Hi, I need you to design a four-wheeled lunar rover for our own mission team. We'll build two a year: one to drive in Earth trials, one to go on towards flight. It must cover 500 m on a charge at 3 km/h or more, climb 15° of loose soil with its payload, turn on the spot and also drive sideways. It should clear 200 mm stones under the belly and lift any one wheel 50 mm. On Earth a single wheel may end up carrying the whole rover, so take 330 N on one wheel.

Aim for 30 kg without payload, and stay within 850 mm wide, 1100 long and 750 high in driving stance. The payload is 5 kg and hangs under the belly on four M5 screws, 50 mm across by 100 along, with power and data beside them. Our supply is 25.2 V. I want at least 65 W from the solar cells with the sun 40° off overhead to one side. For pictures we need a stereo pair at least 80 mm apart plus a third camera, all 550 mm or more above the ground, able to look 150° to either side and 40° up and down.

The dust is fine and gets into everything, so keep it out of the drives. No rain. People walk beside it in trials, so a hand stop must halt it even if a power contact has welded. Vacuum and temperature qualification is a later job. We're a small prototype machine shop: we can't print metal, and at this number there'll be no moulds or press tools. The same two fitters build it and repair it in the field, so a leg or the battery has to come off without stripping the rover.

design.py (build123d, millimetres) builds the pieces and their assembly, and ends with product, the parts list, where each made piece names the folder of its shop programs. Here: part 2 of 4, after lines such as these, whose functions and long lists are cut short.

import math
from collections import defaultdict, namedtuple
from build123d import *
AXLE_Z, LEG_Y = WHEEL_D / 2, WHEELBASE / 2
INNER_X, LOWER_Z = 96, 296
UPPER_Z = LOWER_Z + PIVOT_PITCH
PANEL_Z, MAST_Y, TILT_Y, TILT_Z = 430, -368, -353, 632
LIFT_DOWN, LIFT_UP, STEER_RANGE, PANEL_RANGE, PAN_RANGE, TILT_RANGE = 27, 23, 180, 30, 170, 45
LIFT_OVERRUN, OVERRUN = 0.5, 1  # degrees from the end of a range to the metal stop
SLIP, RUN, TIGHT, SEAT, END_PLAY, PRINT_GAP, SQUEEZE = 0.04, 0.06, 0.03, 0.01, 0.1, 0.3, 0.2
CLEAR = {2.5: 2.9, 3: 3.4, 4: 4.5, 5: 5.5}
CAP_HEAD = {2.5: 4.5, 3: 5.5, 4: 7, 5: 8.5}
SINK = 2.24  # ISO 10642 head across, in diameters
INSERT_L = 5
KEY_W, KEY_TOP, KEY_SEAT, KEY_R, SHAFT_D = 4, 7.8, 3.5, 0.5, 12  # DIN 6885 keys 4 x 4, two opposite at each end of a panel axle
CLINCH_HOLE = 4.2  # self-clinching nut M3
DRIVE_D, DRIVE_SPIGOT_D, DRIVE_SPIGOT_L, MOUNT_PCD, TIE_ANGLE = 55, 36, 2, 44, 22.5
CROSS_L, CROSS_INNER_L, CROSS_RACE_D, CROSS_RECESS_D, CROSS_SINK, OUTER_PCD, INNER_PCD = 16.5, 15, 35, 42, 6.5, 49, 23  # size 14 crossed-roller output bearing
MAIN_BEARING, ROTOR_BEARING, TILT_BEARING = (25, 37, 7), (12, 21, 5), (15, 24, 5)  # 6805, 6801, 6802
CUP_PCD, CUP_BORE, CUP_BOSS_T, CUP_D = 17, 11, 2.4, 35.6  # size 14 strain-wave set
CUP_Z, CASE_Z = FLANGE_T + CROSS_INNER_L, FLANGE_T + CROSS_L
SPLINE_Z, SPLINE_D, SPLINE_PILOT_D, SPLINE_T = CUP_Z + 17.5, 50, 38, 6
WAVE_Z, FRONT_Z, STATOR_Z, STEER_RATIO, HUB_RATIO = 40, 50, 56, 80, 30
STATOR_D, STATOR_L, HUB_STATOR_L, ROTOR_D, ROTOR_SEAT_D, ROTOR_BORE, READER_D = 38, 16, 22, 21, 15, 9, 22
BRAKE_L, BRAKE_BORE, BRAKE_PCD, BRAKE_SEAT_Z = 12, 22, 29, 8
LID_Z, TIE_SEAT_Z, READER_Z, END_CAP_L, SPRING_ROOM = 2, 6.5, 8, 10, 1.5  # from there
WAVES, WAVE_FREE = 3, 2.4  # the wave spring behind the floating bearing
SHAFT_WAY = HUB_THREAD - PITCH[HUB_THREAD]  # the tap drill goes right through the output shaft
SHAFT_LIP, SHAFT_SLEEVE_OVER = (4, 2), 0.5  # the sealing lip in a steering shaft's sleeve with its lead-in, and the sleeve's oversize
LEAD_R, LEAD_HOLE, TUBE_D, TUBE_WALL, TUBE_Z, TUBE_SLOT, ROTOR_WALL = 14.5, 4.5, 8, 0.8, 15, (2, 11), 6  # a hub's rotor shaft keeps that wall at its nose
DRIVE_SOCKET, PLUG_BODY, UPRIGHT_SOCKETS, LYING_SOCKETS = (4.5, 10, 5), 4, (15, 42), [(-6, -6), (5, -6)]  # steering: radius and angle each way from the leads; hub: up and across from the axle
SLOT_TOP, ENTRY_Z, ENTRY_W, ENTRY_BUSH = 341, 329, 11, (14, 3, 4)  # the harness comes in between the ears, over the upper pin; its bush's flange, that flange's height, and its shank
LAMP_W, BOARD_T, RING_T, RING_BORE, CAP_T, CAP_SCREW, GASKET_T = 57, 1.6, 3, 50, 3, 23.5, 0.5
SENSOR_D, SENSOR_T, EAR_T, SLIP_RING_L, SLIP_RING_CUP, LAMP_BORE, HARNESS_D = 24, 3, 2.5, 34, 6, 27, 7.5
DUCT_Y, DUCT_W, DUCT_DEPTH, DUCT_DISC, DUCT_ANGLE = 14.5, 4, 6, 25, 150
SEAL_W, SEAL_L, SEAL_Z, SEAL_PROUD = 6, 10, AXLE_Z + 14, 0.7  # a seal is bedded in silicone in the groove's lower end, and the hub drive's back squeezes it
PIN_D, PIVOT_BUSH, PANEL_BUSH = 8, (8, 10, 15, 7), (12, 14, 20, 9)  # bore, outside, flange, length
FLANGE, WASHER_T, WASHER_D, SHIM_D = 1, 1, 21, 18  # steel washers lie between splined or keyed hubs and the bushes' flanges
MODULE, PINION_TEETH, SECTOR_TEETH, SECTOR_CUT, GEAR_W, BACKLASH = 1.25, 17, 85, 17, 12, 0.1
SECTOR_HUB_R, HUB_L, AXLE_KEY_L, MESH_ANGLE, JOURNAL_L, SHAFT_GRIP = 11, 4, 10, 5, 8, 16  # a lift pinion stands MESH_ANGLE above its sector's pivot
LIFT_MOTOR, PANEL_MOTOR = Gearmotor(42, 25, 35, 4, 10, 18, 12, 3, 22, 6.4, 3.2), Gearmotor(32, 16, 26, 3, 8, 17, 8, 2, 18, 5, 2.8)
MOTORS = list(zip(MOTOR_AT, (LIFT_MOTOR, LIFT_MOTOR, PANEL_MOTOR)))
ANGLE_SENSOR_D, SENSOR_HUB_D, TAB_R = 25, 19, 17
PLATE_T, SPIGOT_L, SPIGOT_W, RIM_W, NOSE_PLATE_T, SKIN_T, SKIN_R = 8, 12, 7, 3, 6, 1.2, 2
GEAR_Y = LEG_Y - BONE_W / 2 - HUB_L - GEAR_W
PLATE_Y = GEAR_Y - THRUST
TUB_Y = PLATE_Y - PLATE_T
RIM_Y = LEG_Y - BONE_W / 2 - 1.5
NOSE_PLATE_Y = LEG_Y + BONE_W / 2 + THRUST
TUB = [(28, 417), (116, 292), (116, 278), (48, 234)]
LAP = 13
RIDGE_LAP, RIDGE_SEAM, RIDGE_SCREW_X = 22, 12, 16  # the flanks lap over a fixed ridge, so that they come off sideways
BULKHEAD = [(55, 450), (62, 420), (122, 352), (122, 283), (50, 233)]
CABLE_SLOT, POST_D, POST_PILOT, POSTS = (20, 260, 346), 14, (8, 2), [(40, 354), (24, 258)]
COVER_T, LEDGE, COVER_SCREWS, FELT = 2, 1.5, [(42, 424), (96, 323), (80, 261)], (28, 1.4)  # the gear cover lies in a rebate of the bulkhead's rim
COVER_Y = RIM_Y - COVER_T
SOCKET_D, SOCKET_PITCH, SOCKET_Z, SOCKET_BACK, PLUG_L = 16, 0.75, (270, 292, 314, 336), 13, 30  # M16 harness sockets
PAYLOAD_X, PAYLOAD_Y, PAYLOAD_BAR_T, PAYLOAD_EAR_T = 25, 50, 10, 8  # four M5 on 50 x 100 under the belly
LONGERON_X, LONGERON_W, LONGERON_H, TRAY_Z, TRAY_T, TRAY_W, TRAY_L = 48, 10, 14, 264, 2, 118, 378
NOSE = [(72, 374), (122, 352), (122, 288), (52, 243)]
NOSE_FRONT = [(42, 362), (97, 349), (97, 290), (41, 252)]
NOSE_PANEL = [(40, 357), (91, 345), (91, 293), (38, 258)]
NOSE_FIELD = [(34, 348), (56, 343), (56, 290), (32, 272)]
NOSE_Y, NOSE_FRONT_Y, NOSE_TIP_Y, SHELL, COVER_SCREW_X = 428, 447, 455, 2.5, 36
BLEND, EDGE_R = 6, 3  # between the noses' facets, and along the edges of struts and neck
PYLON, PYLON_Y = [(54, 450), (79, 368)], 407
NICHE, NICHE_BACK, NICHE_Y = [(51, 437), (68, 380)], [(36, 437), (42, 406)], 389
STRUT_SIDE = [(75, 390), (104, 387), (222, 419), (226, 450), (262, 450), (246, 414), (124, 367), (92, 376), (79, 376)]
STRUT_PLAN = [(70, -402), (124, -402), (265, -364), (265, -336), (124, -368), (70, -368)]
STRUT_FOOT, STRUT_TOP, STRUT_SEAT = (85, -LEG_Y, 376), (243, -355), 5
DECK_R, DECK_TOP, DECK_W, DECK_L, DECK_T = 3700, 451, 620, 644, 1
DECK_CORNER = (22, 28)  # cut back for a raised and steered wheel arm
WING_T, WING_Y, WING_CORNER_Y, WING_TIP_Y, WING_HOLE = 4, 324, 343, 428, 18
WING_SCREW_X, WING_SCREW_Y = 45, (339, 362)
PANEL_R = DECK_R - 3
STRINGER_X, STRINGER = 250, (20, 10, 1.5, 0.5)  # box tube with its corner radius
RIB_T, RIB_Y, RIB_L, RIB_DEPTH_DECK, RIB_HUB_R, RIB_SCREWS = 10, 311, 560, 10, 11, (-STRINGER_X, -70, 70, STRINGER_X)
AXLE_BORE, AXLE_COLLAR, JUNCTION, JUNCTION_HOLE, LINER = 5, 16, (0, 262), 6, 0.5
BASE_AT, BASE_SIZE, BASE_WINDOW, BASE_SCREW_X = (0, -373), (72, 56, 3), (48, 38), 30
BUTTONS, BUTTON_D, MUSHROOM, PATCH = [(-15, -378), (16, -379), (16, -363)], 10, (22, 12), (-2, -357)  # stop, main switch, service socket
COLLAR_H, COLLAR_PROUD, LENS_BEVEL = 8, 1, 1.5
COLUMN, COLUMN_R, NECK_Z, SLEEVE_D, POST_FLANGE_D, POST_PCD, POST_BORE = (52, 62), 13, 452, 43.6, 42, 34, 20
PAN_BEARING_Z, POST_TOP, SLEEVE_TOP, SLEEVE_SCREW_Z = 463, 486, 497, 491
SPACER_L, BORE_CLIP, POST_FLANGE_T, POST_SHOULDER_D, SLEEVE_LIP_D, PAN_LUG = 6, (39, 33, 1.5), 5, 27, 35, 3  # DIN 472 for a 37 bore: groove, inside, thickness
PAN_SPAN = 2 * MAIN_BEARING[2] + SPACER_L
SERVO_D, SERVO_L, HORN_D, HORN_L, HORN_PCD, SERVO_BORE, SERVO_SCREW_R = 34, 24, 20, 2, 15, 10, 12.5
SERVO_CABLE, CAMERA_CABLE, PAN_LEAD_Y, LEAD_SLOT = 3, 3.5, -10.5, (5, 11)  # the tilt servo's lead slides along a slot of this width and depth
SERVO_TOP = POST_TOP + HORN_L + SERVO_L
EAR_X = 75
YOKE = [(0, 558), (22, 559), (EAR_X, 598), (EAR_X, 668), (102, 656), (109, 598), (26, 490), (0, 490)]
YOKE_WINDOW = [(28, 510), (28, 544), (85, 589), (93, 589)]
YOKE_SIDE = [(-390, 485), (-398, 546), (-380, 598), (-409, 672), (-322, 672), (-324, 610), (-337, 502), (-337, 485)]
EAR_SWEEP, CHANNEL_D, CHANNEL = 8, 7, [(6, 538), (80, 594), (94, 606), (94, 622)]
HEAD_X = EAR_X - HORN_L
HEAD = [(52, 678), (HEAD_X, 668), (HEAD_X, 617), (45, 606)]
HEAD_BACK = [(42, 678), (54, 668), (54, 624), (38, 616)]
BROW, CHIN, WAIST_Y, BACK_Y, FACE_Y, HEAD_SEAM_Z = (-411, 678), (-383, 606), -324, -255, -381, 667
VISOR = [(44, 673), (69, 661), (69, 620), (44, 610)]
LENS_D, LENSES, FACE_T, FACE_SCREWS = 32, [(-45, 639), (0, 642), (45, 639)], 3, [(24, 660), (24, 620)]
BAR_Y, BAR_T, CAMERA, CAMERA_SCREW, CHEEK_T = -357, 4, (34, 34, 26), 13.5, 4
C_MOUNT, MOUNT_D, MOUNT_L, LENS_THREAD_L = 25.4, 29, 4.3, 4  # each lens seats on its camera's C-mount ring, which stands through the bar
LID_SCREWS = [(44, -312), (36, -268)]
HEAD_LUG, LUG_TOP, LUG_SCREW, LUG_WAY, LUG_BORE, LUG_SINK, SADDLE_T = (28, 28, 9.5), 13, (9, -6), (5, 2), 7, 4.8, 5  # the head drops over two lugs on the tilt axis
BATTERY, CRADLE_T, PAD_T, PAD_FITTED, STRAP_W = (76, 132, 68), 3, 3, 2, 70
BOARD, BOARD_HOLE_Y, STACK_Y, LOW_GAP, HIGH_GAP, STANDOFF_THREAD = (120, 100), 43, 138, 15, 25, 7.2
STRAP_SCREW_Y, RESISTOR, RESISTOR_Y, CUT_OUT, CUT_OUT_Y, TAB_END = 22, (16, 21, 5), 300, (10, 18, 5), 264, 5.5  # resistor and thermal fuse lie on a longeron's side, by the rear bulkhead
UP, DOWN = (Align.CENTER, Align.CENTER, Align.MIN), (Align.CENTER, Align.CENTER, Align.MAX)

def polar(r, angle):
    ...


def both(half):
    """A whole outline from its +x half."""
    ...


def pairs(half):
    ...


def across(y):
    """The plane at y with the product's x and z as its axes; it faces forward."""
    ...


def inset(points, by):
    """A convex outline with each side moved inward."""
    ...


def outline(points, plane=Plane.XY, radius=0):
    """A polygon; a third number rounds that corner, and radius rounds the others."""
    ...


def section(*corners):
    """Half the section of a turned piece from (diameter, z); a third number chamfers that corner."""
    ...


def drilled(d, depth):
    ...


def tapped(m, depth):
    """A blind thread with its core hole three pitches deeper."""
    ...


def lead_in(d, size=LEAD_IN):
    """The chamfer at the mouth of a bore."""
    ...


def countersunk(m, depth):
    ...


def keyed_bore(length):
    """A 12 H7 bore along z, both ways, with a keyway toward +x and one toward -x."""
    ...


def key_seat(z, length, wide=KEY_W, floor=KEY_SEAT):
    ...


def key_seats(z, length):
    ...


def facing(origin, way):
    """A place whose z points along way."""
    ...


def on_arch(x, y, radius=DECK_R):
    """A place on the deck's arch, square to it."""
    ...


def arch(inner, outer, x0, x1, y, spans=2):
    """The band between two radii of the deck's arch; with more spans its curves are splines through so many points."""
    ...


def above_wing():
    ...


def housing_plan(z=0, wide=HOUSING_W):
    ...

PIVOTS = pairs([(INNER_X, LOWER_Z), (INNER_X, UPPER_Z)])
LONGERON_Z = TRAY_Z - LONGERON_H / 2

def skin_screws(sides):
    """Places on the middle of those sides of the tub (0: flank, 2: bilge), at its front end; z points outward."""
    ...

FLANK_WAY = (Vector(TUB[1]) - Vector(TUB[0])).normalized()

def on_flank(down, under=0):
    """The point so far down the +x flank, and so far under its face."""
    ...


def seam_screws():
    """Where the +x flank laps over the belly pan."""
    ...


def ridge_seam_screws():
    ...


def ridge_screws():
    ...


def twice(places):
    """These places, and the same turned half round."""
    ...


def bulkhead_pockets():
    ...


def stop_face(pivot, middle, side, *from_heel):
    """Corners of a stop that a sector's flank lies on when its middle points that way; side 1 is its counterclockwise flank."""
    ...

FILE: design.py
def gear_room():
    """Its walls stop the panel's sector and each lift's, both ways, while the teeth still mesh."""
    _, shoulder, hip, chine, keel = inset(both(BULKHEAD), RIM_W)[:len(BULKHEAD)]
    pivot, middle = (INNER_X, LOWER_Z), 180 - MESH_ANGLE
    panel = stop_face((0, PANEL_Z), PANEL_RANGE + OVERRUN - 90, 1, 22, 10)
    down = stop_face(pivot, middle - LIFT_DOWN - LIFT_OVERRUN, -1, 17, 30)
    up = stop_face(pivot, middle + LIFT_UP + LIFT_OVERRUN, 1, 26, 10)
    bilge = Vector(chine) + (Vector(keel) - Vector(chine)) * 2 / 3
    return both([(panel[0][0], DECK_TOP - WING_T - RIM_W), *panel, shoulder, hip, (hip[0], down[0][1]), *down, (hip[0], down[1][1]), chine, *up, (bilge.X, bilge.Y), keel])


def cover_outline(gap):
    """The rebate in the bulkhead's rim, or that much smaller."""
    (x0, z0), (x1, z1), top = *BULKHEAD[:2], DECK_TOP - WING_T - 0.5
    return inset(both([(x0 + (x1 - x0) * (z0 - top) / (z0 - z1), top), *BULKHEAD[1:]]), RIM_W - LEDGE + gap)


def post_seat(thickness):
    drilled(CLEAR[5], thickness)
    drilled(POST_PILOT[0], POST_PILOT[1] + 0.5)
    lead_in(POST_PILOT[0])


def make_bulkhead():
    inside = inset(both(TUB), SKIN_T)
    front, back = across(-PLATE_Y), across(-TUB_Y)
    slot_w, slot_low, slot_high = CABLE_SLOT
    with BuildPart() as bulkhead:
        extrude(outline(both(BULKHEAD), back, 6), RIM_Y - TUB_Y)
        extrude(above_wing(), 70, both=True, mode=Mode.SUBTRACT)
        extrude(outline(gear_room(), front, 4.5), RIM_Y - PLATE_Y, mode=Mode.SUBTRACT)
        extrude(outline(cover_outline(0), across(-COVER_Y), 4.5), COVER_T, mode=Mode.SUBTRACT)
        with BuildSketch(back):  # the spigot for the skins stands back where they lap
            add(outline(inside, radius=SKIN_R + 2))
            with Locations((0, TUB[1][1])):
                Rectangle(2 * (TUB[1][0] - 2 * SKIN_T - 1), 400, mode=Mode.INTERSECT)
            for s in (-1, 1):
                lap = [on_flank(-6, 2 * SKIN_T + 1), on_flank(RIDGE_LAP + 2, 2 * SKIN_T + 1), on_flank(RIDGE_LAP + 22), on_flank(-6)]
                add(outline([(s * x, z) for x, z in lap]), mode=Mode.SUBTRACT)
            add(outline(inset(both(TUB), SKIN_T + SPIGOT_W), radius=5), mode=Mode.SUBTRACT)
        extrude(amount=-SPIGOT_L)
        for pocket, depth in bulkhead_pockets():
            extrude(pocket, depth, mode=Mode.SUBTRACT)
        with BuildSketch(back):
            with Locations((0, (slot_low + slot_high) / 2)):
                SlotOverall(slot_high - slot_low, slot_w, rotation=90)
        extrude(amount=PLATE_T, mode=Mode.SUBTRACT)
        with Locations(front):
            with Locations(*PIVOTS):
                drilled(PIVOT_BUSH[1], PLATE_T + 1)
                lead_in(PIVOT_BUSH[1])
            with Locations((0, PANEL_Z)):
                drilled(PANEL_BUSH[1], PLATE_T)
                lead_in(PANEL_BUSH[1])
            with Locations(*pairs([(INNER_X, UPPER_Z + TAB_R)]), (0, PANEL_Z - TAB_R)):
                tapped(3, PLATE_T)
            with Locations(*pairs(POSTS)):
                post_seat(PLATE_T)
            with Locations(*pairs([(LONGERON_X, LONGERON_Z)])):
                countersunk(5, PLATE_T)
            for at, motor in MOTORS:
                with Locations(at):
                    drilled(motor.pilot, PLATE_T)
                    with PolarLocations(motor.pcd / 2, 4, 45):
                        countersunk(motor.screw, PLATE_T)
        with Locations(across(-COVER_Y)), Locations(*pairs(COVER_SCREWS)):
            tapped(3, 7)
        with Locations(*(on_arch(s * WING_SCREW_X, -WING_SCREW_Y[0], DECK_R - WING_T) for s in (-1, 1))):
            tapped(4, 9)
        with Locations(*(at * Pos(0, 0, -SKIN_T) for at in skin_screws((0, 2)) + ridge_screws())):
            drilled(3, SPIGOT_W + 1)
    return bulkhead.part


HUBS = [*PIVOTS, (0, PANEL_Z)]


def make_gear_cover():
    """Shuts gears, sensors and the way into the tub off from the dust in the nose, and carries the harness sockets."""
    with BuildPart() as cover:
        extrude(outline(cover_outline(PRINT_GAP), across(-COVER_Y), 4.2), COVER_T)
        with Locations(across(-COVER_Y)):
            for at, motor in MOTORS:  # caps over the pinions' hubs
                with Locations(at):
                    Cylinder(motor.hub_d / 2 + 1.5 + COVER_T, motor.hub_l + 1 + COVER_T, align=UP)
                    Cylinder(motor.hub_d / 2 + 1.5, motor.hub_l + 1, align=UP, mode=Mode.SUBTRACT)
            with Locations(*pairs(POSTS)):
                Cylinder(POST_D / 2 + COVER_T, 10, align=UP)
                Cylinder((POST_D + PRINT_GAP) / 2, 10, align=UP, mode=Mode.SUBTRACT)
        with Locations(across(-RIM_Y)):
            with Locations(*HUBS):
                drilled(2 * (SECTOR_HUB_R + PRINT_GAP), COVER_T)
            with Locations(*((0, z) for z in SOCKET_Z)):
                drilled(SOCKET_D + PRINT_GAP, COVER_T)
            with Locations(*pairs(COVER_SCREWS)):
                drilled(CLEAR[3], COVER_T)
    return cover.part


def nose_plate_outline():
    return inset(both(NOSE), SHELL + PRINT_GAP + 0.5)


def make_nose_plate():
    low = min(z for _, z in nose_plate_outline())
    with BuildPart() as plate:
        extrude(outline(nose_plate_outline(), Plane.XZ, 4), NOSE_PLATE_T)
        extrude(outline(both([(78, 340), (78, 292), (44, 274)]), Plane.XZ, 8), NOSE_PLATE_T, mode=Mode.SUBTRACT)
        with Locations(*(facing((x, 0, z), (0, 1, 0)) for x, z in PIVOTS)):
            drilled(PIVOT_BUSH[1], NOSE_PLATE_T)
            lead_in(PIVOT_BUSH[1])
        with Locations(*(facing((x, 0, z), (0, 1, 0)) for x, z in pairs(POSTS))):
            post_seat(NOSE_PLATE_T)
        with Locations(*(facing((s * COVER_SCREW_X, -NOSE_PLATE_T / 2, low), (0, 0, -1)) for s in (-1, 1))):
            tapped(3, 7)
    return plate.part


POST_L = NOSE_PLATE_Y - PLATE_Y


def make_frame_post():
    """Its two pilots put the nose plate's bushes in line with the bulkhead's."""
    pilot, long = POST_PILOT[0] - RUN, POST_PILOT[1]
    with BuildPart() as post:
        revolve(section((0, -long), (pilot, -long, 0.3), (pilot, 0), (POST_D, 0, 0.5), (POST_D, POST_L, 0.5), (pilot, POST_L), (pilot, POST_L + long, 0.3), (0, POST_L + long)), Axis.Z)
        with Locations(Pos(0, 0, POST_L + long), Pos(0, 0, -long) * Rot(180, 0, 0)):
            tapped(5, 14)
    return post.part


def tray_holes():
    """(y, thread) along each longeron."""
    return [(s * STACK_Y + t * BOARD_HOLE_Y, 3) for s in (-1, 1) for t in (-1, 1)] + [(s * STRAP_SCREW_Y, 4) for s in (-1, 1)]


def longeron_holes():
    return tray_holes() + [(s * PAYLOAD_Y, 4) for s in (-1, 1)]


def longeron_side():
    """The screws of braking resistor and thermal fuse; y points from each toward the other."""
    return [Plane((LONGERON_W / 2, y, 0), x_dir=(0, 0, s), z_dir=(1, 0, 0)).location for y, s in ((RESISTOR_Y, 1), (CUT_OUT_Y, -1))]


def make_longeron():
    with BuildPart() as bar:
        Box(LONGERON_W, 2 * TUB_Y, LONGERON_H)
        with Locations(*(facing((0, s * TUB_Y, 0), (0, s, 0)) for s in (-1, 1))):
            tapped(5, 14)
        for y, m in longeron_holes():
            with Locations((0, y, LONGERON_H / 2)):
                drilled(m, LONGERON_H)
        with Locations(*longeron_side()):
            drilled(3, LONGERON_W)
    return bar.part


BELLY_Z, PAYLOAD_TOP = TUB[3][1], TRAY_Z - LONGERON_H


def make_payload_bar():
    """Hangs under both longerons and lies on the belly pan; the payload's screws come up through the pan."""
    tip, ear = LONGERON_X + 6, PAYLOAD_TOP - PAYLOAD_EAR_T
    with BuildPart() as bar:
        extrude(outline(both([(tip, PAYLOAD_TOP), (tip, ear), (PAYLOAD_X + 16, ear), (PAYLOAD_X + 9, BELLY_Z + SKIN_T)]), Plane.XZ), PAYLOAD_BAR_T / 2, both=True)
        with Locations(*(facing((s * PAYLOAD_X, 0, BELLY_Z + SKIN_T), (0, 0, -1)) for s in (-1, 1))):
            tapped(5, 9)
        with Locations(*(facing((s * LONGERON_X, 0, ear), (0, 0, -1)) for s in (-1, 1))):
            countersunk(4, PAYLOAD_EAR_T)
    return bar.part


def payload_holes():
    """(place, diameter) in the belly pan: four for screws and one for the socket."""
    spots = [(x, y, CLEAR[5]) for x, y in pairs([(PAYLOAD_X, -PAYLOAD_Y), (PAYLOAD_X, PAYLOAD_Y)])] + [(0, 0, SOCKET_D + PRINT_GAP)]
    return [(facing((x, y, BELLY_Z), (0, 0, -1)), d) for x, y, d in spots]


def bent_strip(outer, thickness, plane, radius=SKIN_R):
    """The section of a bent sheet whose outer face, on the left hand, runs through these points."""
    line = [Vector(p) for p in outer]
    normals = [Vector((b - a).Y, -(b - a).X).normalized() for a, b in zip(line, line[1:])]
    near, far = [], []
    for k, p in enumerate(line):
        m, n = normals[max(k - 1, 0)], normals[min(k, len(normals) - 1)]
        q, turn = p + (m + n) * (thickness / (1 + m.dot(n))), m.cross(n).Z
        radii = (0, 0) if abs(turn) < 1e-9 else (radius + thickness, radius) if turn < 0 else (radius, radius + thickness)
        near.append((p.X, p.Y, radii[0]))
        far.append((q.X, q.Y, radii[1]))
    return outline(near + far[::-1], plane)


def ridge_line():
    """Its flanges lap under the flanks."""
    half = [on_flank(SKIN_T * FLANK_WAY.X / FLANK_WAY.Y, SKIN_T), on_flank(RIDGE_LAP, SKIN_T)]
    return [(-x, z) for x, z in reversed(half)] + half


def flank_line():
    return [on_flank(SKIN_R), TUB[1], (TUB[1][0], TUB[1][1] - LAP)]


def flank_screws():
    return [at for at in twice(skin_screws((0,))) if at.position.X > 0]


def pan_line():
    """Its flanges lap inside the flanks' skirts."""
    (x0, z0), (x1, z1) = TUB[2], TUB[3]
    x = x0 - SKIN_T
    return both([(x, TUB[1][1] - 1), (x, z0 - SKIN_T * (z0 - z1) / (x0 - x1)), (x1, z1)])


SKIN_L = 2 * (TUB_Y - 0.2)


def make_ridge():
    with BuildPart() as ridge:
        extrude(bent_strip(ridge_line(), SKIN_T, Plane.XZ), SKIN_L / 2, both=True)
        with Locations(*twice(ridge_screws())):
            drilled(CLEAR[3] + 0.2, SKIN_T)
        with Locations(*twice(ridge_seam_screws())):
            drilled(CLINCH_HOLE, 2 * SKIN_T)
    return ridge.part


def make_flank():
    with BuildPart() as flank:
        extrude(bent_strip(flank_line(), SKIN_T, Plane.XZ), SKIN_L / 2, both=True)
        with Locations(*flank_screws(), *seam_screws(), *ridge_seam_screws()):
            drilled(CLEAR[3] + 0.2, SKIN_T)
    return flank.part


def make_belly_pan():
    with BuildPart() as pan:
        extrude(bent_strip(pan_line(), SKIN_T, Plane.XZ), SKIN_L / 2, both=True)
        with Locations(*twice(skin_screws((2,)))):
            drilled(CLEAR[3] + 0.2, SKIN_T)
        with Locations(*twice(seam_screws())):
            drilled(CLINCH_HOLE, 2 * SKIN_T)
        for at, d in payload_holes():
            with Locations(at):
                drilled(d, SKIN_T)
    return pan.part


def make_nose_cover():
    """Nose, fairings and the pylon that carries the wing, in one shell."""
    back_y = RIM_Y + PRINT_GAP
    back = [*NOSE[:2], *BULKHEAD[3:]]
    stations = [(back, back_y), (NOSE, NOSE_Y), (NOSE_FRONT, NOSE_FRONT_Y)]
    low = min(z for _, z in nose_plate_outline())
    with BuildPart() as cover:
        loft([outline(both(half), across(-y), BLEND) for half, y in stations], ruled=True)
        extrude(outline(both(PYLON), across(-back_y)), PYLON_Y - back_y)
        chamfer(cover.edges().filter_by(lambda e: abs(e.center().Y + PYLON_Y) < 0.01 and abs(e.center().X) > PYLON[0][0] and e.length > 50), 2)
        with BuildPart(mode=Mode.SUBTRACT):
            loft([outline(inset(both(half), SHELL + k), across(-y)) for half, y, k in ((back, back_y, 0), (NOSE, NOSE_Y, 0), (NOSE_FRONT, NOSE_FRONT_Y - 4, 1))], ruled=True)
            extrude(outline(inset(both([(PYLON[0][0] - 3, 460), (PYLON[1][0] + 3, 358)]), SHELL), across(-back_y)), NICHE_Y - SHELL - back_y)
        loft([outline(both(NICHE), across(-PYLON_Y)), outline(both(NICHE_BACK), across(-NICHE_Y))], mode=Mode.SUBTRACT)
        with Locations(*((s * (WING_SCREW_X + 2), -WING_SCREW_Y[1], DECK_TOP) for s in (-1, 1))):
            Box(14, 12, 17, align=DOWN)
        extrude(above_wing(), 60, both=True, mode=Mode.SUBTRACT)
        for s in (-1, 1):  # openings for the wishbones, and seats for the struts
            gap = [(s * x, z) for x, z in ((100, 255), (130, 255), (130, 380), (91, 380), (91, 340))]
            extrude(outline(gap, across(-back_y)), NOSE_PLATE_Y - back_y, mode=Mode.SUBTRACT)
            seat = [(s * x, z) for x, z in ((75, STRUT_FOOT[2]), (91, STRUT_FOOT[2]), (91, 364), (75, 371))]
            extrude(outline(seat, across(STRUT_FOOT[1])), 17, both=True)
            with Locations((s * STRUT_FOOT[0], *STRUT_FOOT[1:]), on_arch(s * WING_SCREW_X, -WING_SCREW_Y[1], DECK_R - WING_T)):
                drilled(4, INSERT_L + 2.5)
            with Locations(facing((s * COVER_SCREW_X, -NOSE_PLATE_Y - NOSE_PLATE_T / 2, low), (0, 0, -1))):
                Cylinder(3.5, low - NOSE[3][1] + 0.6, align=UP)
                Cylinder(CLEAR[3] / 2, 10, mode=Mode.SUBTRACT)
        extrude(outline(inset(both(NOSE_PANEL), -1.2), across(-NOSE_FRONT_Y), BLEND + 1.2), -2, mode=Mode.SUBTRACT)
        extrude(outline(inset(both(NOSE_PANEL), 5), across(-NOSE_FRONT_Y)), -5, mode=Mode.SUBTRACT)
    return cover.part


def make_nose_panel():
    seat = NOSE_FRONT_Y - 2
    with BuildPart() as panel:
        loft([outline(both(half), across(-y), BLEND) for half, y in ((NOSE_PANEL, seat), (NOSE_PANEL, NOSE_FRONT_Y + 1), (NOSE_FIELD, NOSE_TIP_Y))], ruled=True)
        loft([outline(inset(both(NOSE_PANEL), 6), across(-seat)), outline(inset(both(NOSE_FIELD), 1), across(SHELL - NOSE_TIP_Y))], mode=Mode.SUBTRACT)
    return panel.part


def make_left_strut():
    x, y, z = STRUT_FOOT
    with BuildPart() as strut:
        extrude(outline(STRUT_SIDE, across(-LEG_Y)), 60, both=True)
        extrude(outline(STRUT_PLAN, Plane.XY.offset(z - 20)), 110, mode=Mode.INTERSECT)
        flanks = strut.faces().filter_by(lambda f: abs(f.normal_at().Y) > 0.9)
        fillet(flanks.edges().filter_by(lambda e: x < e.center().X and e.center().Z < DECK_TOP - 10 and e.length > 15 and abs(e.tangent_at().X) > 0.01), EDGE_R)
        extrude(above_wing(), 60, both=True, mode=Mode.SUBTRACT)
        with Locations((x, y, z + 20)):
            drilled(CLEAR[3], 20)
            drilled(6.5, 20 - STRUT_SEAT)
        with Locations(on_arch(*STRUT_TOP, DECK_R - WING_T)):
            drilled(4, INSERT_L + 2.5)
    return strut.part


def make_right_strut():
    with BuildPart() as strut:
        add(mirror(make_left_strut(), Plane.YZ, mode=Mode.PRIVATE))
    return strut.part


# ---------------------------------------------------------------- deck
def wing_screws():
    """(place, thread) of the screws that hold a wing down."""
    spots = [(WING_SCREW_X, -WING_SCREW_Y[0], 4), (WING_SCREW_X, -WING_SCREW_Y[1], 3), (*STRUT_TOP, 3)]
    return [(on_arch(s * x, y), m) for x, y, m in spots for s in (-1, 1)]


def wing_plan():
    half = DECK_W / 2
    with BuildSketch() as plan:
        with BuildLine():
            Polyline((-half, -WING_CORNER_Y), (-half, -WING_Y), (half, -WING_Y), (half, -WING_CORNER_Y))
            ThreePointArc((half, -WING_CORNER_Y), (0, -WING_TIP_Y), (-half, -WING_CORNER_Y))
        make_face()
    return plan.sketch


def make_wing_blank():
    with BuildPart() as wing:
        extrude(arch(DECK_R - WING_T, DECK_R, -DECK_W / 2, DECK_W / 2, -WING_Y, 24), WING_TIP_Y - WING_Y + 1)
        extrude(wing_plan(), DECK_TOP + 1, mode=Mode.INTERSECT)
        for at, m in wing_screws():
            with Locations(at):
                countersunk(m, WING_T + 1)
    return wing.part


def make_front_wing():
    with BuildPart() as wing:
        add(make_wing_blank())
        with Locations((0, MAST_Y, DECK_TOP + 1)):
            drilled(WING_HOLE, WING_T + 2)
            with PolarLocations(POST_PCD / 2, 4, 45):
                drilled(CLEAR[3], WING_T + 2)
    return wing.part


def make_rear_wing():
    with BuildPart() as wing:
        add(make_wing_blank())
        with BuildSketch(Plane.XY.offset(DECK_TOP + 1)):
            with Locations(BASE_AT):
                RectangleRounded(*BASE_WINDOW, 6)
        extrude(amount=-WING_T - 2, mode=Mode.SUBTRACT)
        with Locations(*((s * BASE_SCREW_X, BASE_AT[1], DECK_TOP) for s in (-1, 1))):
            drilled(3, WING_T + 1)
    return wing.part


def make_antenna_base():
    wide, long, thick = BASE_SIZE
    with BuildPart() as base:
        with BuildSketch():
            with Locations(BASE_AT):
                RectangleRounded(wide, long, 18)
        extrude(amount=thick)
        with Locations(Plane.XY.offset(thick)):
            with Locations(*BUTTONS):
                drilled(BUTTON_D + 0.2, thick)
            with Locations(PATCH):
                drilled(6, thick)
            with Locations(*((s * BASE_SCREW_X, BASE_AT[1]) for s in (-1, 1))):
                countersunk(3, thick)
    return base.part


def deck_screws():
    return [on_arch(x, s * (RIB_Y + RIB_T / 2), PANEL_R + DECK_T) for s in (-1, 1) for x in RIB_SCREWS]


def deck_corners():
    """The four triangles that are cut off."""
    x, y, (wide, long) = DECK_W / 2, DECK_L / 2, DECK_CORNER
    return [[(s * (x - 2 * wide), t * (y + long)), (s * (x + wide), t * (y + long)), (s * (x + wide), t * (y - 2 * long))] for s in (-1, 1) for t in (-1, 1)]


def make_deck():
    with BuildPart() as deck:
        extrude(arch(PANEL_R, PANEL_R + DECK_T, -DECK_W / 2, DECK_W / 2, 0), DECK_L / 2, both=True)
        for corner in deck_corners():
            extrude(outline(corner), DECK_TOP, mode=Mode.SUBTRACT)
        with Locations(*(at * Pos(0, 0, 1) for at in deck_screws())):
            drilled(CLEAR[3] + 0.2, DECK_T + 2)
        with Locations(on_arch(*JUNCTION)):
            drilled(JUNCTION_HOLE, DECK_R - PANEL_R + 1)
    return deck.part


STRINGER_L = 2 * (RIB_Y - 0.5)


def make_stringer():
    """Stiffens the deck's edge between the ribs, and makes the front rib follow the driven rear one."""
    wide, high, wall, corner = STRINGER
    with BuildPart() as stringer:
        with BuildSketch(Plane.XZ):
            RectangleRounded(wide, high, corner)
            Rectangle(wide - 2 * wall, high - 2 * wall, mode=Mode.SUBTRACT)
        extrude(amount=STRINGER_L / 2, both=True)
    return stringer.part


def make_panel_rib():
    half = RIB_L / 2
    with BuildPart() as rib:
        extrude(arch(PANEL_R - RIB_DEPTH_DECK, PANEL_R, -half, half, 0), RIB_T)
        neck = DECK_TOP - 8
        extrude(outline([(-RIB_HUB_R, neck), (-RIB_HUB_R, PANEL_Z - RIB_HUB_R, RIB_HUB_R - 0.5), (RIB_HUB_R, PANEL_Z - RIB_HUB_R, RIB_HUB_R - 0.5), (RIB_HUB_R, neck)], Plane.XZ), RIB_T)
        with Locations(Plane((0, 0, PANEL_Z), x_dir=(0, 0, 1), z_dir=(0, 1, 0))):
            keyed_bore(RIB_T)
        with Locations(*(on_arch(x, -RIB_T / 2, PANEL_R + 1) for x in RIB_SCREWS)):
            drilled(3, RIB_DEPTH_DECK + 2)
    return rib.part


AXLE_COLLAR_END = TUB_Y - FLANGE - END_PLAY - RIB_Y
AXLE_GEAR_Z = GEAR_Y - RIB_Y
AXLE_END = AXLE_GEAR_Z + GEAR_W + HUB_L
AXLE_KEYS = RIB_T / 2, (AXLE_GEAR_Z + AXLE_END) / 2


def make_panel_axle():
    """z runs outward from the rib's inner face; a circlip sits at each end."""
    d, end = SHAFT_D - RUN, AXLE_END
    with BuildPart() as axle:
        revolve(section((AXLE_BORE, -3), (d, -3, 0.4), (d, -1.1), (11.5, -1.1), (11.5, 0), (d, 0), (d, RIB_T), (AXLE_COLLAR, RIB_T, 0.3), (AXLE_COLLAR, AXLE_COLLAR_END, 0.3),
                        (d, AXLE_COLLAR_END), (d, end), (11.5, end), (11.5, end + 1.1), (d, end + 1.1), (d, end + 3, 0.4), (AXLE_BORE, end + 3)), Axis.Z)
        for z in AXLE_KEYS:
            key_seats(z, AXLE_KEY_L + KEY_W)
    return axle.part


# ---------------------------------------------------------------- mast and head
def make_bearing_spacer():
    outside = MAIN_BEARING[1] - 2 * RUN
    with BuildPart() as spacer:
        revolve(section((33, 0), (outside, 0, 0.3), (outside, SPACER_L, 0.3), (33, SPACER_L)), Axis.Z)
    return spacer.part


def pan_lug(way):
    """The wedge of a pan stop: the post's points back (90) and the sleeve's ahead (-90), so that they meet just past each end of the range."""
    half = (180 - PAN_RANGE - OVERRUN) / 2
    return outline([(0, 0), polar(SLEEVE_D, way - half), polar(SLEEVE_D, way + half)])


def post_rib():
    """The post's shoulder with its lug, in plan."""
    with BuildSketch() as rib:
        add(pan_lug(90))
        Circle(POST_SHOULDER_D / 2)
        fillet(rib.vertices().filter_by(lambda v: 0 < v.Y < POST_SHOULDER_D), 4.5)
    return rib.sketch


def make_pan_post():
    """Stands on the front wing; z = 0 is the wing's crown."""
    journal, seat, top = MAIN_BEARING[0] + SEAT, PAN_BEARING_Z - DECK_TOP, POST_TOP - DECK_TOP
    clip, rib = seat + PAN_SPAN, POST_FLANGE_T + PAN_LUG
    with BuildPart() as post:
        with BuildSketch(Plane.XY.offset(POST_FLANGE_T)):
            add(post_rib())
            Circle(POST_FLANGE_D / 2, mode=Mode.INTERSECT)
        extrude(amount=PAN_LUG)
        revolve(section((0, 0), (POST_FLANGE_D, 0, 0.3), (POST_FLANGE_D, POST_FLANGE_T), (0, POST_FLANGE_T)), Axis.Z)
        revolve(section((0, rib), (POST_SHOULDER_D, rib), (POST_SHOULDER_D, seat), (journal, seat), (journal, clip), (23.9, clip), (23.9, clip + 1.3), (journal, clip + 1.3), (journal, top, 0.4), (0, top)), Axis.Z)
        with Locations(Rot(180, 0, 0)):
            drilled(POST_BORE, top - 4)
            drilled(SERVO_BORE, top)
            lead_in(POST_BORE)
        with Locations((0, 0, POST_FLANGE_T)), PolarLocations(POST_PCD / 2, 4, 45):
            drilled(3, POST_FLANGE_T)
        with Locations((0, 0, top)), PolarLocations(HORN_PCD / 2, 3, 90):
            drilled(CLEAR[2.5], 4)
    return post.part


SLEEVE_FOOT = DECK_TOP + POST_FLANGE_T + 0.5 - PAN_BEARING_Z


def make_pan_sleeve():
    """z = 0 is the lower bearing's underside. Its circlip lies below the bearings, and the post's above them."""
    (_, seat, _), (groove, _, clip), top = MAIN_BEARING, BORE_CLIP, SLEEVE_TOP - PAN_BEARING_Z
    with BuildPart() as sleeve:
        revolve(section((seat, SLEEVE_FOOT), (SLEEVE_D, SLEEVE_FOOT), (SLEEVE_D, top, 0.7), (SLEEVE_LIP_D, top, 0.5), (SLEEVE_LIP_D, PAN_SPAN), (seat, PAN_SPAN),
                        (seat, 0), (groove, 0), (groove, -clip - END_PLAY), (seat, -clip - END_PLAY)), Axis.Z)
        with BuildSketch(Plane.XY.offset(SLEEVE_FOOT)):
            Circle(SLEEVE_D)
            add(pan_lug(-90), mode=Mode.SUBTRACT)
        extrude(amount=PAN_LUG, mode=Mode.SUBTRACT)
        with Locations(facing((0, SLEEVE_D / 2, SLEEVE_SCREW_Z - PAN_BEARING_Z), (0, 1, 0))):
            drilled(3, 6)
    return sleeve.part


def ear_screws():
    return [facing((s * (EAR_X + SERVO_L + 3), TILT_Y + t * SERVO_SCREW_R, TILT_Z), (s, 0, 0)) for s in (-1, 1) for t in (-1, 1)]

def make_neck():
    crotch, outer = YOKE[0][1], YOKE[5][0] + 1
    swept = [(y + EAR_SWEEP * (y < TILT_Y), z) for y, z in YOKE_SIDE]
    with BuildPart() as neck:
        loft([outline(side, Plane.YZ.offset(x)) for side, x in ((swept, -outer), (YOKE_SIDE, -EAR_X + 1), (YOKE_SIDE, EAR_X - 1), (swept, outer))], ruled=True)
        extrude(outline(both(YOKE), across(TILT_Y)), 70, both=True, mode=Mode.INTERSECT)
        flanks = neck.faces().filter_by(lambda f: f.center().X * f.normal_at().X > 15 and abs(f.normal_at().Y) < 0.01)
        fillet(flanks.edges().filter_by(lambda e: abs(e.tangent_at().Y) < 0.9), EDGE_R)
        for s in (-1, 1):
            extrude(outline([(s * x, z) for x, z in YOKE_WINDOW], across(TILT_Y), 1), 70, both=True, mode=Mode.SUBTRACT)
        with BuildSketch(Plane.XY.offset(NECK_Z)):
            with Locations((0, MAST_Y)):
                RectangleRounded(*COLUMN, COLUMN_R)
        extrude(amount=crotch - NECK_Z)
        with BuildPart() as collar:  # round the foot
            with BuildSketch(Plane.XY.offset(NECK_Z)), Locations((0, MAST_Y)):
                RectangleRounded(*(side + 2 * COLLAR_PROUD for side in COLUMN), COLUMN_R + COLLAR_PROUD)
            extrude(amount=COLLAR_H)
            chamfer(collar.edges().group_by(Axis.Z)[-1], COLLAR_PROUD / 2)
        nod = Pos(0, TILT_Y, TILT_Z) * Rot(-TILT_RANGE - 2, 0, 0) * Pos(0, -TILT_Y, -TILT_Z)  # facets behind the arms let the head look up
        extrude(nod * outline(both([(EAR_X, 660), (EAR_X, HEAD[2][1] - 1), (HEAD[3][0], HEAD[3][1] - 1.5)]), across(TILT_Y)), -70, mode=Mode.SUBTRACT)
        with Locations((0, MAST_Y, 0)):
            with Locations((0, 0, SERVO_TOP)):
                drilled(SLEEVE_D + PRINT_GAP, SERVO_TOP - NECK_Z)
            with Locations((0, 0, crotch - 4)):
                drilled(SLEEVE_D - 4, crotch - 4 - SERVO_TOP - 5)
                with Locations((0, 0), (0, PAN_LEAD_Y + 3)):  # for the cables, and for the pan servo's own leads
                    drilled(14, crotch - SERVO_TOP)
            with Locations(*((s * SERVO_SCREW_R, 0, crotch + 2) for s in (-1, 1))):
                drilled(6.5, 8)
                drilled(CLEAR[3], crotch + 2 - SERVO_TOP)
        with Locations(facing((0, MAST_Y + COLUMN[1] / 2, SLEEVE_SCREW_Z), (0, 1, 0))):
            countersunk(3, 12)
        for s in (-1, 1):
            with Locations(facing((s * (EAR_X - 1), TILT_Y, TILT_Z), (-s, 0, 0))):
                drilled(SERVO_D + PRINT_GAP, SERVO_L + 1)
            with BuildLine(across(TILT_Y)) as channel:
                FilletPolyline(*((s * x, z) for x, z in CHANNEL), radius=14)
            way = Wire(channel.line.edges())
            with BuildSketch(Plane(way @ 0, z_dir=way % 0)):
                Circle(CHANNEL_D / 2)
            sweep(path=way, mode=Mode.SUBTRACT)
        (wide, deep), (_, knee, heel, mouth) = LEAD_SLOT, CHANNEL  # the tilt servo's pocket is open to the channel along its whole depth
        floor = TILT_Z - SERVO_D / 2 - deep
        extrude(outline([(EAR_X - 1, floor), (knee[0] - 2, floor), knee, heel, mouth, (EAR_X - 1, mouth[1])], across(TILT_Y)), wide / 2, both=True, mode=Mode.SUBTRACT)
        with Locations(*ear_screws()):
            drilled(CLEAR[3], 4)
            Cylinder(3.2, 8, align=UP, mode=Mode.SUBTRACT)
    return neck.part


TRUNNION_SEAT, TRUNNION_BORE = 8.5, 8


def make_bearing_cup():
    """Takes the tilt servo's place in the right ear; z runs outward."""
    floor = TRUNNION_SEAT - HORN_L + TILT_BEARING[2]
    with BuildPart() as cup:
        revolve(section((TILT_BEARING[1], 0, 0.5), (SERVO_D, 0, 0.3), (SERVO_D, SERVO_L, 0.5), (19, SERVO_L), (19, floor), (TILT_BEARING[1], floor)), Axis.Z)
        with Locations(*((s * SERVO_SCREW_R, 0, SERVO_L) for s in (-1, 1))):
            tapped(3, 7)
        with Locations((0, 0, SERVO_L)):
            Box(10, SERVO_D, 10, align=(Align.CENTER, Align.MAX, Align.MAX), mode=Mode.SUBTRACT)
    return cup.part


def make_trunnion():
    journal, end = TILT_BEARING[0] + SEAT, TRUNNION_SEAT + TILT_BEARING[2]
    with BuildPart() as trunnion:
        revolve(section((TRUNNION_BORE, 0), (HORN_D, 0, 0.3), (HORN_D, TRUNNION_SEAT - 0.5), (17.5, TRUNNION_SEAT - 0.5), (17.5, TRUNNION_SEAT), (journal, TRUNNION_SEAT), (journal, end, 0.4),
                        (TRUNNION_BORE, end, 1)), Axis.Z)
        with Locations(Rot(0, 180, 0)), PolarLocations(HORN_PCD / 2, 3, 90):
            tapped(2.5, 5.2)
    return trunnion.part


def lug_screws():
    return [facing((s * LUG_SCREW[0], LUG_TOP, LUG_SCREW[1]), (0, 1, 0)) for s in (-1, 1)]


def make_head_lug():
    """Is screwed to the tilt servo's output or to the trunnion on the bench; z = 0 is their face, y points up, and the cable's way runs toward -x."""
    (wide, high, thick), (way, floor) = HEAD_LUG, LUG_WAY
    with BuildPart() as lug:
        with BuildSketch(Plane.XY.offset(1)), Locations((0, LUG_TOP - high / 2)):
            RectangleRounded(wide, high, 2)
        extrude(amount=-1 - thick)
        with Locations((0, 0, 1)):
            drilled(HORN_D + RUN, 1)
            drilled(LUG_BORE, 1 + thick)
        with Locations((0, 0, -floor)):
            Box(wide, way, thick, align=(Align.MAX, Align.CENTER, Align.MAX), mode=Mode.SUBTRACT)
        with Locations(Pos(0, 0, -thick) * Rot(180, 0, 0)), PolarLocations(HORN_PCD / 2, 3):
            drilled(CLEAR[2.5], thick)
            drilled(LUG_SINK, thick - CHEEK_T)
        with Locations(*lug_screws()):
            tapped(3, 6)
    return lug.part


def cheek(side):
    return Plane((side * HEAD_X, TILT_Y, TILT_Z), x_dir=(0, side, 0), z_dir=(side, 0, 0)).location


def make_head_form(wall=0):
    """The head's outer form, or with a wall the room inside it."""
    stations = [(HEAD, FACE_Y + 3 if wall else BROW[0] - 1), (HEAD, WAIST_Y), (HEAD_BACK, BACK_Y - 2 * wall)]
    with BuildPart() as form:
        loft([outline(inset(both(half), wall), across(y)) for half, y in stations], ruled=True)
    return form.part


def lid_room(gap):
    return outline([(FACE_Y + 3 - gap, HEAD_SEAM_Z), (BACK_Y + 1, HEAD_SEAM_Z), (BACK_Y + 1, 690), (FACE_Y + 3 - gap, 690)], Plane.YZ)


def make_head_shell():
    with BuildPart() as shell:
        add(make_head_form())
        extrude(outline([BROW, CHIN, (CHIN[0], 590), (-430, 590), (-430, 690), (BROW[0], 690)], Plane.YZ), EAR_X, both=True, mode=Mode.SUBTRACT)
        add(make_head_form(SHELL), mode=Mode.SUBTRACT)
        extrude(lid_room(0), EAR_X, both=True, mode=Mode.SUBTRACT)
        extrude(outline(both(VISOR), across(FACE_Y)), 40, mode=Mode.SUBTRACT)
        loft([outline(both([(46, 661), (46, 630), (34, 623)]), across(BACK_Y)), outline(both([(38, 657), (38, 634), (30, 629)]), across(BACK_Y - 3))], mode=Mode.SUBTRACT)
        with Locations(across(FACE_Y)):
            with Locations(*LENSES):
                drilled(LENS_D + 1, 4)
            with Locations(*pairs(FACE_SCREWS)):
                drilled(CLEAR[3], 4)
        for s in (-1, 1):  # a slot for each lug, and the saddle that rests on it
            wide, high, thick = HEAD_LUG
            with Locations(cheek(s) * Pos(0, LUG_TOP)):
                Box(wide + 6, SADDLE_T, thick, align=(Align.CENTER, Align.MIN, Align.MAX))
                Box(wide + PRINT_GAP, 2 * high, thick + PRINT_GAP, align=(Align.CENTER, Align.MAX, Align.MAX), mode=Mode.SUBTRACT)
            with Locations(*(cheek(s) * at * Pos(0, 0, SADDLE_T) for at in lug_screws())):
                drilled(CLEAR[3], SADDLE_T)
        with BuildPart():  # bosses for the lid
            for x, y in LID_SCREWS:
                with Locations(*((s * (x + 15), y, HEAD_SEAM_Z) for s in (-1, 1))):
                    Box(40, 10, 10, align=DOWN)
            add(make_head_form(SHELL / 2), mode=Mode.INTERSECT)
        with Locations(*((x, y, HEAD_SEAM_Z) for x, y in pairs(LID_SCREWS))):
            drilled(4, INSERT_L + 2.5)
    return shell.part


def make_head_lid():
    top = HEAD[0][1]
    with BuildPart() as lid:
        add(make_head_form())
        extrude(lid_room(-PRINT_GAP), EAR_X + 1, both=True, mode=Mode.INTERSECT)
        add(make_head_form(SHELL), mode=Mode.SUBTRACT)
        with Locations(*((x, y, HEAD_SEAM_Z) for x, y in pairs(LID_SCREWS))):
            Cylinder(4.5, top - HEAD_SEAM_Z - 1, align=UP)
        with Locations(*((x, y, top) for x, y in pairs(LID_SCREWS))):
            countersunk(3, top - HEAD_SEAM_Z)
    return lid.part


def make_lens_surround():
    with BuildPart() as plate:
        extrude(outline(inset(both(VISOR), PRINT_GAP + 0.2), Plane.XZ, 2), FACE_T)
        with Locations(Plane.XZ.offset(FACE_T)):
            with Locations(*LENSES):
                drilled(LENS_D + 1, FACE_T)
                lead_in(LENS_D + 1, LENS_BEVEL)
            with Locations(*pairs(FACE_SCREWS)):
                drilled(CLEAR[3], FACE_T)
    return plate.part


def camera_screws():
    return [(x + s * CAMERA_SCREW, z + s * CAMERA_SCREW * (1 if x >= 0 else -1)) for x, z in LENSES for s in (-1, 1)]


def make_camera_bar():
    """One stiff bar keeps the three cameras in line; its four legs reach the head's face."""
    (x, high), (_, low), reach = *FACE_SCREWS, BAR_Y - FACE_Y - 3
    with BuildPart() as bar:
        extrude(outline(both([(x + 5, high + 4), (63, high - 2), (63, low + 1), (x + 5, low - 4)]), Plane.XZ, 3), -BAR_T)
        with Locations(Plane.XZ):
            with Locations(*pairs(FACE_SCREWS)):
                Cylinder(3.5, reach, align=UP)
            with Locations(*LENSES):
                drilled(MOUNT_D + 0.1, BAR_T)
            with Locations(*camera_screws()):
                countersunk(3, BAR_T)
        with Locations(Plane.XZ.offset(reach)), Locations(*pairs(FACE_SCREWS)):
            tapped(3, 8)
    return bar.part


# ---------------------------------------------------------------- inside the tub
def make_tray():
    """Leads the heat of computer, charger and boards into the longerons."""
    with BuildPart() as tray:
        with BuildSketch():
            RectangleRounded(TRAY_W, TRAY_L, 8)
            for y, m in tray_holes():
                with Locations(*pairs([(LONGERON_X, y)])):
                    Circle(CLEAR[m] / 2, mode=Mode.SUBTRACT)
            Rectangle(BATTERY[0] - 16, BATTERY[1] - 24, mode=Mode.SUBTRACT)
        extrude(amount=TRAY_T)
    return tray.part


STRAP_FOOT_X = LONGERON_X + 10
STRAP_H = BATTERY[2] + PAD_FITTED


def make_battery_cradle():
    """Keeps the cells off the cold tray, and from sliding along it."""
    wide, long, _ = BATTERY
    with BuildPart() as cradle:
        Box(wide, long + 2 * SHELL + 1, CRADLE_T + 12, align=UP)
        Box(2 * STRAP_FOOT_X, STRAP_W, CRADLE_T, align=UP)
        with Locations((0, 0, CRADLE_T)):
            Box(wide, long + 1, 12, align=UP, mode=Mode.SUBTRACT)
            with GridLocations(2 * LONGERON_X, 2 * STRAP_SCREW_Y, 2, 2):
                drilled(CLEAR[4], CRADLE_T)
    return cradle.part


def strap_line():
    x = BATTERY[0] / 2 + SKIN_T + 0.5
    half = [(x, STRAP_H + SKIN_T), (x, SKIN_T), (STRAP_FOOT_X, SKIN_T)]
    return [(-x, z) for x, z in reversed(half)] + half


def make_battery_strap():
    with BuildPart() as strap:
        extrude(bent_strip(strap_line(), SKIN_T, Plane.XZ), STRAP_W / 2, both=True)
        with Locations((0, 0, SKIN_T)), GridLocations(2 * LONGERON_X, 2 * STRAP_SCREW_Y, 2, 2):
            drilled(CLEAR[4], SKIN_T)
    return strap.part


def make_battery_pad():
    with BuildPart() as pad:
        Box(BATTERY[0] - 8, STRAP_W, PAD_T, align=UP)
    return pad.part


def make_stack_board():
    """The bare motor board or power board."""
    with BuildPart() as board:
        Box(*BOARD, BOARD_T, align=UP)
        with Locations((0, 0, BOARD_T)), GridLocations(2 * LONGERON_X, 2 * BOARD_HOLE_Y, 2, 2):
            drilled(3.2, BOARD_T)
    return board.part


def make_lamp_board():
    with BuildPart() as board:
        extrude(housing_plan(0, LAMP_W - 0.4), BOARD_T)
        with Locations((0, 0, BOARD_T)):
            drilled(LAMP_BORE, BOARD_T)
        with Locations((CAP_SCREW, CAP_SCREW, BOARD_T), (-CAP_SCREW, -CAP_SCREW, BOARD_T)):
            drilled(3.2, BOARD_T)
    return board.part


# ---------------------------------------------------------------- bought parts
def make_tube(outside, bore, length):
    with BuildPart() as tube:
        Cylinder(outside / 2, length, align=UP)
        if bore:
            Cylinder(bore / 2, length, align=UP, mode=Mode.SUBTRACT)
    return tube.part


def make_liner(hole, length):
    return make_tube(hole + SQUEEZE, hole - 2 * LINER, length)


def make_shaft_sleeve():
    """Lines a steering shaft's bore; its lip is tight on the wheel's cable, which turns with it, and shuts the cable tube against the tyre's dust."""
    outside, bore, tight, (long, slope) = SHAFT_WAY + SHAFT_SLEEVE_OVER, SHAFT_WAY - 2 * LINER, DUCT_W - SQUEEZE, SHAFT_LIP
    with BuildPart() as sleeve:
        revolve(section((bore, 0), (outside, 0), (outside, TUBE_Z), (bore, TUBE_Z), (tight, TUBE_Z - slope), (tight, TUBE_Z - slope - long), (bore, TUBE_Z - 2 * slope - long)), Axis.Z)
    return sleeve.part


def make_grommet():
    hole = PANEL_MOTOR.pilot
    with BuildPart() as grommet:
        revolve(section((10, -2, 0.5), (hole + 4, -2, 0.5), (hole + 4, 0), (hole, 0), (hole, PLATE_T), (hole + 2, PLATE_T), (hole, PLATE_T + 2), (10, PLATE_T + 2, 0.5)), Axis.Z)
    return grommet.part


def make_entry_grommet():
    flange, high, shank = ENTRY_BUSH
    bore, outside = HARNESS_D - SQUEEZE, ENTRY_W + SQUEEZE
    with BuildPart() as bush:
        revolve(section((bore, -shank), (outside, -shank, 0.5), (outside, 0), (flange, 0), (flange, high, 0.5), (bore, high, 0.5)), Axis.Z)
    return bush.part


def make_groove_seal():
    """As it is free: it stands proud of its groove toward +x, and is tight on the cable."""
    with BuildPart() as seal:
        with Locations((SEAL_PROUD / 2, 0)):
            Box(DUCT_DEPTH + SEAL_PROUD, SEAL_W, SEAL_L, align=UP)
        Cylinder((DUCT_W - SQUEEZE) / 2, SEAL_L, align=UP, mode=Mode.SUBTRACT)
    return seal.part


def hexagon(across_flats, z):
    with BuildSketch(Plane.XY.offset(z)) as sketch:
        RegularPolygon(across_flats / 2, 6, major_radius=False)
    return sketch.sketch


def make_cap_screw(m, length):
    with BuildPart() as screw:
        revolve(section((0, -length), (m, -length, 0.12 * m), (m, 0), (CAP_HEAD[m], 0), (CAP_HEAD[m], m, 0.1 * m), (0, m)), Axis.Z)
        extrude(hexagon(0.8 * m, m), -0.55 * m, mode=Mode.SUBTRACT)
    return screw.part


def make_button_screw(m, length):
    with BuildPart() as screw:
        revolve(section((0, -length), (m, -length, 0.12 * m), (m, 0), (1.9 * m, 0), (1.9 * m, 0.25), (1.7 * m, 0.22 * m), (0.9 * m, 0.55 * m), (0, 0.55 * m)), Axis.Z)
        extrude(hexagon(0.65 * m, 0.55 * m), -0.4 * m, mode=Mode.SUBTRACT)
    return screw.part


def make_flat_screw(m, length):
    with BuildPart() as screw:
        revolve(section((0, -length), (m, -length, 0.1 * m), (m, (1 - SINK) * m / 2), (SINK * m, 0), (0, 0)), Axis.Z)
        extrude(hexagon(0.62 * m, 0), -0.4 * m, mode=Mode.SUBTRACT)
    return screw.part


def make_set_screw():
    with BuildPart() as screw:
        revolve(section((0, -5), (4, -5, 0.45), (4, 0), (0, 0)), Axis.Z)
        extrude(hexagon(2, 0), -2, mode=Mode.SUBTRACT)
    return screw.part


def make_insert():
    with BuildPart() as insert:
        Cylinder(2, INSERT_L, align=DOWN)
        drilled(3, INSERT_L)
    return insert.part


def make_pin(d, length):
    with BuildPart() as pin:
        revolve(section((0, 0), (d, 0, d / 10), (d, length, d / 10), (0, length)), Axis.Z)
    return pin.part


def make_key(motor):
    with BuildPart() as key:
        extrude(key_seat(0, motor.key_l, motor.key_w, motor.key_seat), motor.key_w)
        chamfer(key.faces().sort_by(Axis.X)[-1].edges(), KEY_R / 2)
    return key.part


def make_square_key():
    with BuildPart() as key:
        with Locations((KEY_SEAT + KEY_W / 2, 0)):
            Box(KEY_W, KEY_W, AXLE_KEY_L)
        chamfer(key.edges().filter_by(Axis.Z), KEY_R / 2)
    return key.part


def make_clinch_nut():
    with BuildPart() as nut:
        revolve(section((3, -0.9), (CLINCH_HOLE, -0.9), (CLINCH_HOLE, 0), (6.3, 0), (6.3, 1.5), (3, 1.5)), Axis.Z)
    return nut.part


def make_panel_nut(thread, across_flats):
    with BuildPart() as nut:
        extrude(hexagon(across_flats, 0), -3)
        drilled(thread, 3)
    return nut.part


def make_o_ring(bore, cord):
    with BuildPart() as ring:
        Torus((bore + cord) / 2, cord / 2)
    return ring.part


def make_wave_spring():
    """Three waves, drawn a little higher than its room; free, it is WAVE_FREE high."""
    outside, bore, thick, high = ROTOR_BEARING[1] - 0.4, 17.4, 0.25, SPRING_ROOM + SQUEEZE
    with BuildPart() as spring:
        with BuildPart(mode=Mode.PRIVATE) as wave:
            for phase in range(0, 361, 45):
                with BuildSketch(Plane.XZ.rotated((0, 0, phase / WAVES))), Locations(((outside + bore) / 4, (SPRING_ROOM + polar(high - thick, phase)[0]) / 2)):
                    Rectangle((outside - bore) / 2, thick)
            loft(ruled=True)
        with PolarLocations(0, WAVES):
            add(wave.part)
    return spring.part


def make_circlip(outside, bore, thickness):
    with BuildPart() as clip:
        add(make_tube(outside, bore, thickness))
        Box(outside, bore / 5, thickness, align=(Align.MIN, Align.CENTER, Align.MIN), mode=Mode.SUBTRACT)
    return clip.part


def make_bush(bore, outside, flange, length):
    with BuildPart() as bush:
        revolve(section((bore + SLIP, -FLANGE, 0.4), (flange, -FLANGE, 0.5), (flange, 0), (outside, 0), (outside, length - FLANGE, 0.3), (bore + SLIP, length - FLANGE)), Axis.Z)
    return bush.part


def make_inner_ring(bore, outside, width):
    return make_tube(bore + 0.32 * (outside - bore), bore, width)


def make_outer_ring(bore, outside, width):
    return make_tube(outside, bore + 0.32 * (outside - bore) + 0.5, width)


def make_cross_inner_ring():
    with BuildPart() as ring:
        add(make_tube(CROSS_RACE_D, CUP_BORE, CROSS_INNER_L))
        with Locations(Rot(180, 0, 0)), PolarLocations(INNER_PCD / 2, 6, 30):
            drilled(4, 8)
        with Locations((0, 0, CROSS_INNER_L)), PolarLocations(CUP_PCD / 2, 6):
            drilled(3, 7)
    return ring.part


def make_cross_outer_ring():
    bore, outside = CROSS_RACE_D + 0.5, DRIVE_D - RUN
    with BuildPart() as ring:
        revolve(section((bore, 0.5), (outside, 0.5, 0.3), (outside, CROSS_L, 0.3), (CROSS_RECESS_D, CROSS_L, 0.3), (CROSS_RECESS_D, CROSS_INNER_L), (bore, CROSS_INNER_L)), Axis.Z)
        with Locations((0, 0, CROSS_L)), PolarLocations(OUTER_PCD / 2, 8):
            drilled(CLEAR[3], CROSS_L)
        with BuildSketch(), PolarLocations(OUTER_PCD / 2 + 3, 8):
            SlotCenterToCenter(6, 6)
        extrude(amount=CROSS_SINK, mode=Mode.SUBTRACT)
    return ring.part


def make_flexspline():
    rim = SPLINE_Z + SPLINE_T - CUP_Z
    with BuildPart() as cup:
        revolve(section((CUP_BORE, 0), (23, 0), (23, CUP_BOSS_T - 0.5), (CUP_D, CUP_BOSS_T - 0.5, 0.4), (CUP_D, rim), (CUP_D - 1, rim), (CUP_D - 1, CUP_BOSS_T), (CUP_BORE, CUP_BOSS_T)), Axis.Z)
        with Locations((0, 0, CUP_BOSS_T)), PolarLocations(CUP_PCD / 2, 6):
            drilled(CLEAR[3], CUP_BOSS_T)
    return cup.part


def make_circular_spline():
    with BuildPart() as spline:
        revolve(section((CUP_D + 0.6, -2), (SPLINE_PILOT_D - SLIP, -2, 0.2), (SPLINE_PILOT_D - SLIP, 0), (SPLINE_D - SLIP, 0), (SPLINE_D - SLIP, SPLINE_T, 0.3), (CUP_D + 0.6, SPLINE_T)), Axis.Z)
        with Locations((0, 0, SPLINE_T)), PolarLocations(MOUNT_PCD / 2, 8, TIE_ANGLE):
            drilled(3.5, SPLINE_T)
    return spline.part


def make_wave_generator():
    bore, long = ROTOR_BEARING[0] - TIGHT, FRONT_Z - WAVE_Z
    with BuildPart() as plug:
        revolve(section((bore, 0), (CUP_D - 1.4, 0, 0.4), (CUP_D - 1.4, 6.3, 0.4), (14.8, 6.3), (14.8, long), (bore, long)), Axis.Z)
    return plug.part


def make_stator(length):
    with BuildPart() as stator:
        add(make_tube(STATOR_D - SLIP, ROTOR_D + 1, length))
        with PolarLocations(ROTOR_D / 2 + 1, 12, 15):  # slots between the wound teeth
            Box(4, 1.2, length, align=UP, mode=Mode.SUBTRACT)
    return stator.part


def make_brake():
    """z = 0 is the face that is screwed to the end cap; the motor's leads pass through its notch."""
    with BuildPart() as brake:
        Cylinder(STATOR_D / 2 - 0.2, BRAKE_L, align=DOWN)
        drilled(BRAKE_BORE, BRAKE_L)
        with Locations((STATOR_D / 2, 0)):
            Box(2 * (STATOR_D / 2 - LEAD_R) + LEAD_HOLE, LEAD_HOLE, BRAKE_L, align=DOWN, mode=Mode.SUBTRACT)
        with PolarLocations(BRAKE_PCD / 2, 2, 90):
            drilled(2.5, 5)
    return brake.part


def make_socket_block(wide, long, high):
    """A small socket whose mouth is keyed by a rib."""
    with BuildPart() as socket:
        Box(wide, long, high, align=UP)
        with Locations((0, 0, high)):
            Box(wide - 1.2, long - 1.2, high / 2, align=DOWN, mode=Mode.SUBTRACT)
            with Locations((wide / 2 - 0.6, long / 4)):
                Box(1, 1, high / 2, align=DOWN)
    return socket.part


def make_drive_plug():
    """As it sits in its socket."""
    wide, long, high = DRIVE_SOCKET
    with BuildPart() as plug:
        with Locations((0, 0, high / 2)):
            Box(wide, long, high / 2 + PLUG_BODY, align=UP)
        add(make_socket_block(*DRIVE_SOCKET), mode=Mode.SUBTRACT)
    return plug.part


def make_eared_ring(bore, length, ear, floor=0, roof=0):
    """The fixed part of the steering encoder or of the slip ring."""
    with BuildPart() as ring:
        with BuildSketch():
            SlotCenterToCenter(MOUNT_PCD, 7, rotation=90)
        extrude(amount=ear)
        Cylinder(SENSOR_D / 2, length, align=UP)
        with Locations((0, 0, length - roof)):
            drilled(bore, length - roof - floor)
            drilled(TUBE_D + 1, length - roof)
        with Locations((0, 0, length)), PolarLocations(MOUNT_PCD / 2, 2, 90):
            drilled(CLEAR[3], length)
    return ring.part


def make_tube_rider(outside, length, cup):
    """The encoder's hub or the slip ring's rotor: it slips over the cable tube, with a tongue in its slot; the rotor's leads hang straight down into the tube."""
    with BuildPart() as rider:
        add(make_tube(outside, DUCT_W + 1, length))
        Cylinder(TUBE_D / 2, cup, align=UP, mode=Mode.SUBTRACT)
        with Locations((TUBE_D / 2, 0)):
            Box(2 * TUBE_WALL, TUBE_SLOT[0] - RUN, cup, align=UP)
    return rider.part
